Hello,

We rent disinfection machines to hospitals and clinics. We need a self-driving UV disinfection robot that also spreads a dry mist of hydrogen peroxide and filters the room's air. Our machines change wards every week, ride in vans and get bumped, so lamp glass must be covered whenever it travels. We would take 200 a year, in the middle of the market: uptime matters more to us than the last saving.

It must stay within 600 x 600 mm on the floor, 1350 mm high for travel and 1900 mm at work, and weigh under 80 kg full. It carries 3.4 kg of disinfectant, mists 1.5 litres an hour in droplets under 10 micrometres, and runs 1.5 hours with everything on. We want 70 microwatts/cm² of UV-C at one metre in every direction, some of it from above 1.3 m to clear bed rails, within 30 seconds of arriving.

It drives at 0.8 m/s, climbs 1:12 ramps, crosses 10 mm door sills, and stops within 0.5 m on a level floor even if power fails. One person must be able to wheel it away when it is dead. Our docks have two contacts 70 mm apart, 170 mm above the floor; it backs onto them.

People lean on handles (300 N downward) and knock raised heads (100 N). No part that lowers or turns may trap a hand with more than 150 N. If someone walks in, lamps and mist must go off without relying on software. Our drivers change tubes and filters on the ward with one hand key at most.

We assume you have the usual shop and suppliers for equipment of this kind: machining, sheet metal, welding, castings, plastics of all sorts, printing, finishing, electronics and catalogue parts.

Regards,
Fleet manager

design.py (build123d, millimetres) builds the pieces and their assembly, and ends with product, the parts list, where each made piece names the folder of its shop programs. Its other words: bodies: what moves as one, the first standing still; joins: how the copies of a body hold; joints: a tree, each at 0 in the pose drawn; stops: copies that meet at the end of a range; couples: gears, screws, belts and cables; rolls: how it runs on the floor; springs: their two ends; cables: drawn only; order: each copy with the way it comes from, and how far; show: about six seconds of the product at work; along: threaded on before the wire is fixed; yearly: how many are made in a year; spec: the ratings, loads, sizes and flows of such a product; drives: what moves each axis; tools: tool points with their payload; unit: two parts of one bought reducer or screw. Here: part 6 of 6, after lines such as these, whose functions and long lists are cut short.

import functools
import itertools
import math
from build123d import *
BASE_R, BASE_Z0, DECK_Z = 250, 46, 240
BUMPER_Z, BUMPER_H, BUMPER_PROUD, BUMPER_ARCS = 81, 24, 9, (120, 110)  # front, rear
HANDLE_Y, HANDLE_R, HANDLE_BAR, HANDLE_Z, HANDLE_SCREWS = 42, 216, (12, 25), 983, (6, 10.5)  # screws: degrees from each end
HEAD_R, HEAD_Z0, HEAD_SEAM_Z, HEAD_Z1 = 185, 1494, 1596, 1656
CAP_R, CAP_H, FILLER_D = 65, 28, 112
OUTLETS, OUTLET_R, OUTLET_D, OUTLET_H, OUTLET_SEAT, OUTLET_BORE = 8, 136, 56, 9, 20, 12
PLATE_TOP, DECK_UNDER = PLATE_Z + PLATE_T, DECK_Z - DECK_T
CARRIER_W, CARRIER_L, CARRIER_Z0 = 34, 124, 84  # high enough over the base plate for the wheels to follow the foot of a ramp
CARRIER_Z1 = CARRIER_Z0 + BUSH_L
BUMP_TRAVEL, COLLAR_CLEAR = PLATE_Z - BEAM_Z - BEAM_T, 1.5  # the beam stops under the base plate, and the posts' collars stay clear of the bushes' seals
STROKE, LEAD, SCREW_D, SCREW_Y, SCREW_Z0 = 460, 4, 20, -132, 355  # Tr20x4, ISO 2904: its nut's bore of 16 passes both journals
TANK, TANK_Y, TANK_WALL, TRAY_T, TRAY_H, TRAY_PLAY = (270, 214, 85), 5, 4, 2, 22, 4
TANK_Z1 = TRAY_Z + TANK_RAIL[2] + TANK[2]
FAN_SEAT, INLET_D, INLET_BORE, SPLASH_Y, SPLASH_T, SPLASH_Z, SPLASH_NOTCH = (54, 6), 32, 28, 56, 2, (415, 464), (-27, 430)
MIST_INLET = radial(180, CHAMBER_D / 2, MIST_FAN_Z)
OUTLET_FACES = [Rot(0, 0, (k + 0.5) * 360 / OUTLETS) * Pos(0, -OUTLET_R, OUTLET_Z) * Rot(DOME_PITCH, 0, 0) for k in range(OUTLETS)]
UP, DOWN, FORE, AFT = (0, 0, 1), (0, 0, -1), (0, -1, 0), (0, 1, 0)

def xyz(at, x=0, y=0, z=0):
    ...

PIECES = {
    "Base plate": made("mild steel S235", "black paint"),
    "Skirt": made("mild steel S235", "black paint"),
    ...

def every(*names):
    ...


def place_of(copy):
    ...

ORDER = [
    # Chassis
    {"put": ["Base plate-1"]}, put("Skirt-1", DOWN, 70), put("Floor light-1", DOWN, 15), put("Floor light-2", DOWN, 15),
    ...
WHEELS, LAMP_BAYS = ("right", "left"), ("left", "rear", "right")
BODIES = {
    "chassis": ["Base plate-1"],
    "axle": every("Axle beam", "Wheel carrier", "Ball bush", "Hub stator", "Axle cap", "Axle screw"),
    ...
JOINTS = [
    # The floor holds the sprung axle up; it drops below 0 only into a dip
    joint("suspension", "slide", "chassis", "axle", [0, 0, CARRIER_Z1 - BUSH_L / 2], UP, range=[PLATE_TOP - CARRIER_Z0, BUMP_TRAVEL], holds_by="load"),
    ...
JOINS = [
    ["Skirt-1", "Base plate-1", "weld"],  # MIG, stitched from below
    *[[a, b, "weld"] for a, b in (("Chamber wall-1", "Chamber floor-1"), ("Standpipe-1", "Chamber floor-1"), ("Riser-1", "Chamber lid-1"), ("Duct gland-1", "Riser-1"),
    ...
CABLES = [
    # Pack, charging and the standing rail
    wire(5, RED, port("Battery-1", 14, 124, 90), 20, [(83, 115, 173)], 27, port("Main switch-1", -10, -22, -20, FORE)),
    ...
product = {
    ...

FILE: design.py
    "yearly": 200,
    "pieces": {name: words if "bought" in words else {"folder": name.lower().replace(" ", "_"), **words} for name, words in PIECES.items()},
    "bodies": BODIES,
    "joins": JOINS,
    "joints": JOINTS,
    "stops": [{"joint": "suspension", "at": PLATE_TOP - CARRIER_Z0, "between": ["Wheel carrier-1", "Base plate-1"]}, {"joint": "suspension", "at": BUMP_TRAVEL, "between": ["Axle beam-1", "Base plate-1"]},
              *[{"joint": f"{s} cassette", "at": at, "between": [f"Stop screw-{k + 1}", f"Stop pin-{2 * k + pin}"]} for k, s in enumerate(LAMP_BAYS) for at, pin in ((0, 2), (180, 1))],
              {"joint": "lift", "at": -STROKE, "between": ["Carriage plate-1", "Lower buffer-1"]}, {"joint": "lift", "at": 0, "between": ["Mast foot-1", "Upper buffer-1"]}],
    "couples": [{"follows": "lead screw", "drive": "lift", "ratio": -360 / LEAD, "between": ["Lead screw-1", "Lead nut-1"], "unit": True}],
    "springs": [{"copy": copy, "from": ["axle", xyz(place_of(copy))], "to": ["chassis", xyz(place_of(copy), z=DECK_UNDER - CARRIER_Z1)]} for copy in every("Wheel spring")],
    # The wheels' brakes stop it from full speed in 0.26 m and hold it on a ramp of 1:12; released, it is wheeled with 13 N. It drives stowed, and the
    # driver ramps at 0.8 m/s2: starting up that ramp makes 1.6, and the castors stay down to 1.7.
    "drives": [*[{"joint": f"{s} wheel", "by": [f"Hub stator-{k}", f"Hub wheel-{k}"], "rated": 5, "peak": 12, "speed": 540, "brake": True} for k, s in enumerate(WHEELS, 1)],
               # 0.8 N m on Tr20x4 at an efficiency of 0.31. Going down, the board is trimmed to 65 N, or 135 N with the mast's weight, and the pinch ring reverses it.
               # Lift and cassettes have no brakes: the screw and the worms lock themselves
               {"joint": "lift", "by": ["Lift motor-1", "Lift motor shaft-1"], "rated": 385, "peak": 575, "speed": 24, "brake": True},
               *[{"joint": f"{s} cassette", "by": [f"Cassette motor-{k}", f"Cassette motor shaft-{k}"], "rated": 3.5, "peak": 4.5, "speed": 50, "brake": True} for k, s in enumerate(LAMP_BAYS, 1)]],
    "tools": [{"on": "Tank-1", "at": [0, TANK_Y, TANK_Z1 - TANK[2] / 2], "payload_kg": 3.4}],  # the disinfectant
    "rolls": {"along": list(FORE), "wheels": [[f"{s} wheel", f"Hub wheel-{k}"] for k, s in enumerate(WHEELS, 1)] + [[f"castor wheel {k}", f"Castor wheel-{k}"] for k in range(1, 5)]},
    "cables": CABLES,
    "order": ORDER,
    "show": [{"move": {"lift": -STROKE, **{f"{s} cassette": 180 for s in LAMP_BAYS}}, "seconds": 1.5}, {"move": {"roll": 500}, "seconds": 1.5},
             {"move": {"lift": 0, **{f"{s} cassette": 0 for s in LAMP_BAYS}}, "seconds": 2}, {"light": True, "seconds": 1.5}],
    "spec": {"grams": 60000, "size": [2 * BASE_R, BASE_R + BUMPER_PROUD + HANDLE_Y + HANDLE_R + HANDLE_BAR[0] / 2, HEAD_Z1 + CAP_H], "volts": 25.2, "watts": 550, "run_hours": 1.5,
             "loads": [{"on": "Handle-1", "newtons": 300, "way": list(DOWN), "at": [0, HANDLE_Y + HANDLE_R, HANDLE_Z]},
                       {"on": "Head bowl-1", "newtons": 100, "way": list(FORE), "at": [0, HEAD_R, HEAD_SEAM_Z - 5]}],  # a knock; a steady push of about 50 N there tips it
             "flows": [{"of": "air", "bar": 0.003, "in": xyz(MIST_INLET, z=FAN_SEAT[1] / 2), "out": xyz(OUTLET_FACES[0], z=OUTLET_H - 2), "bore": OUTLET_BORE - 1}]},
}
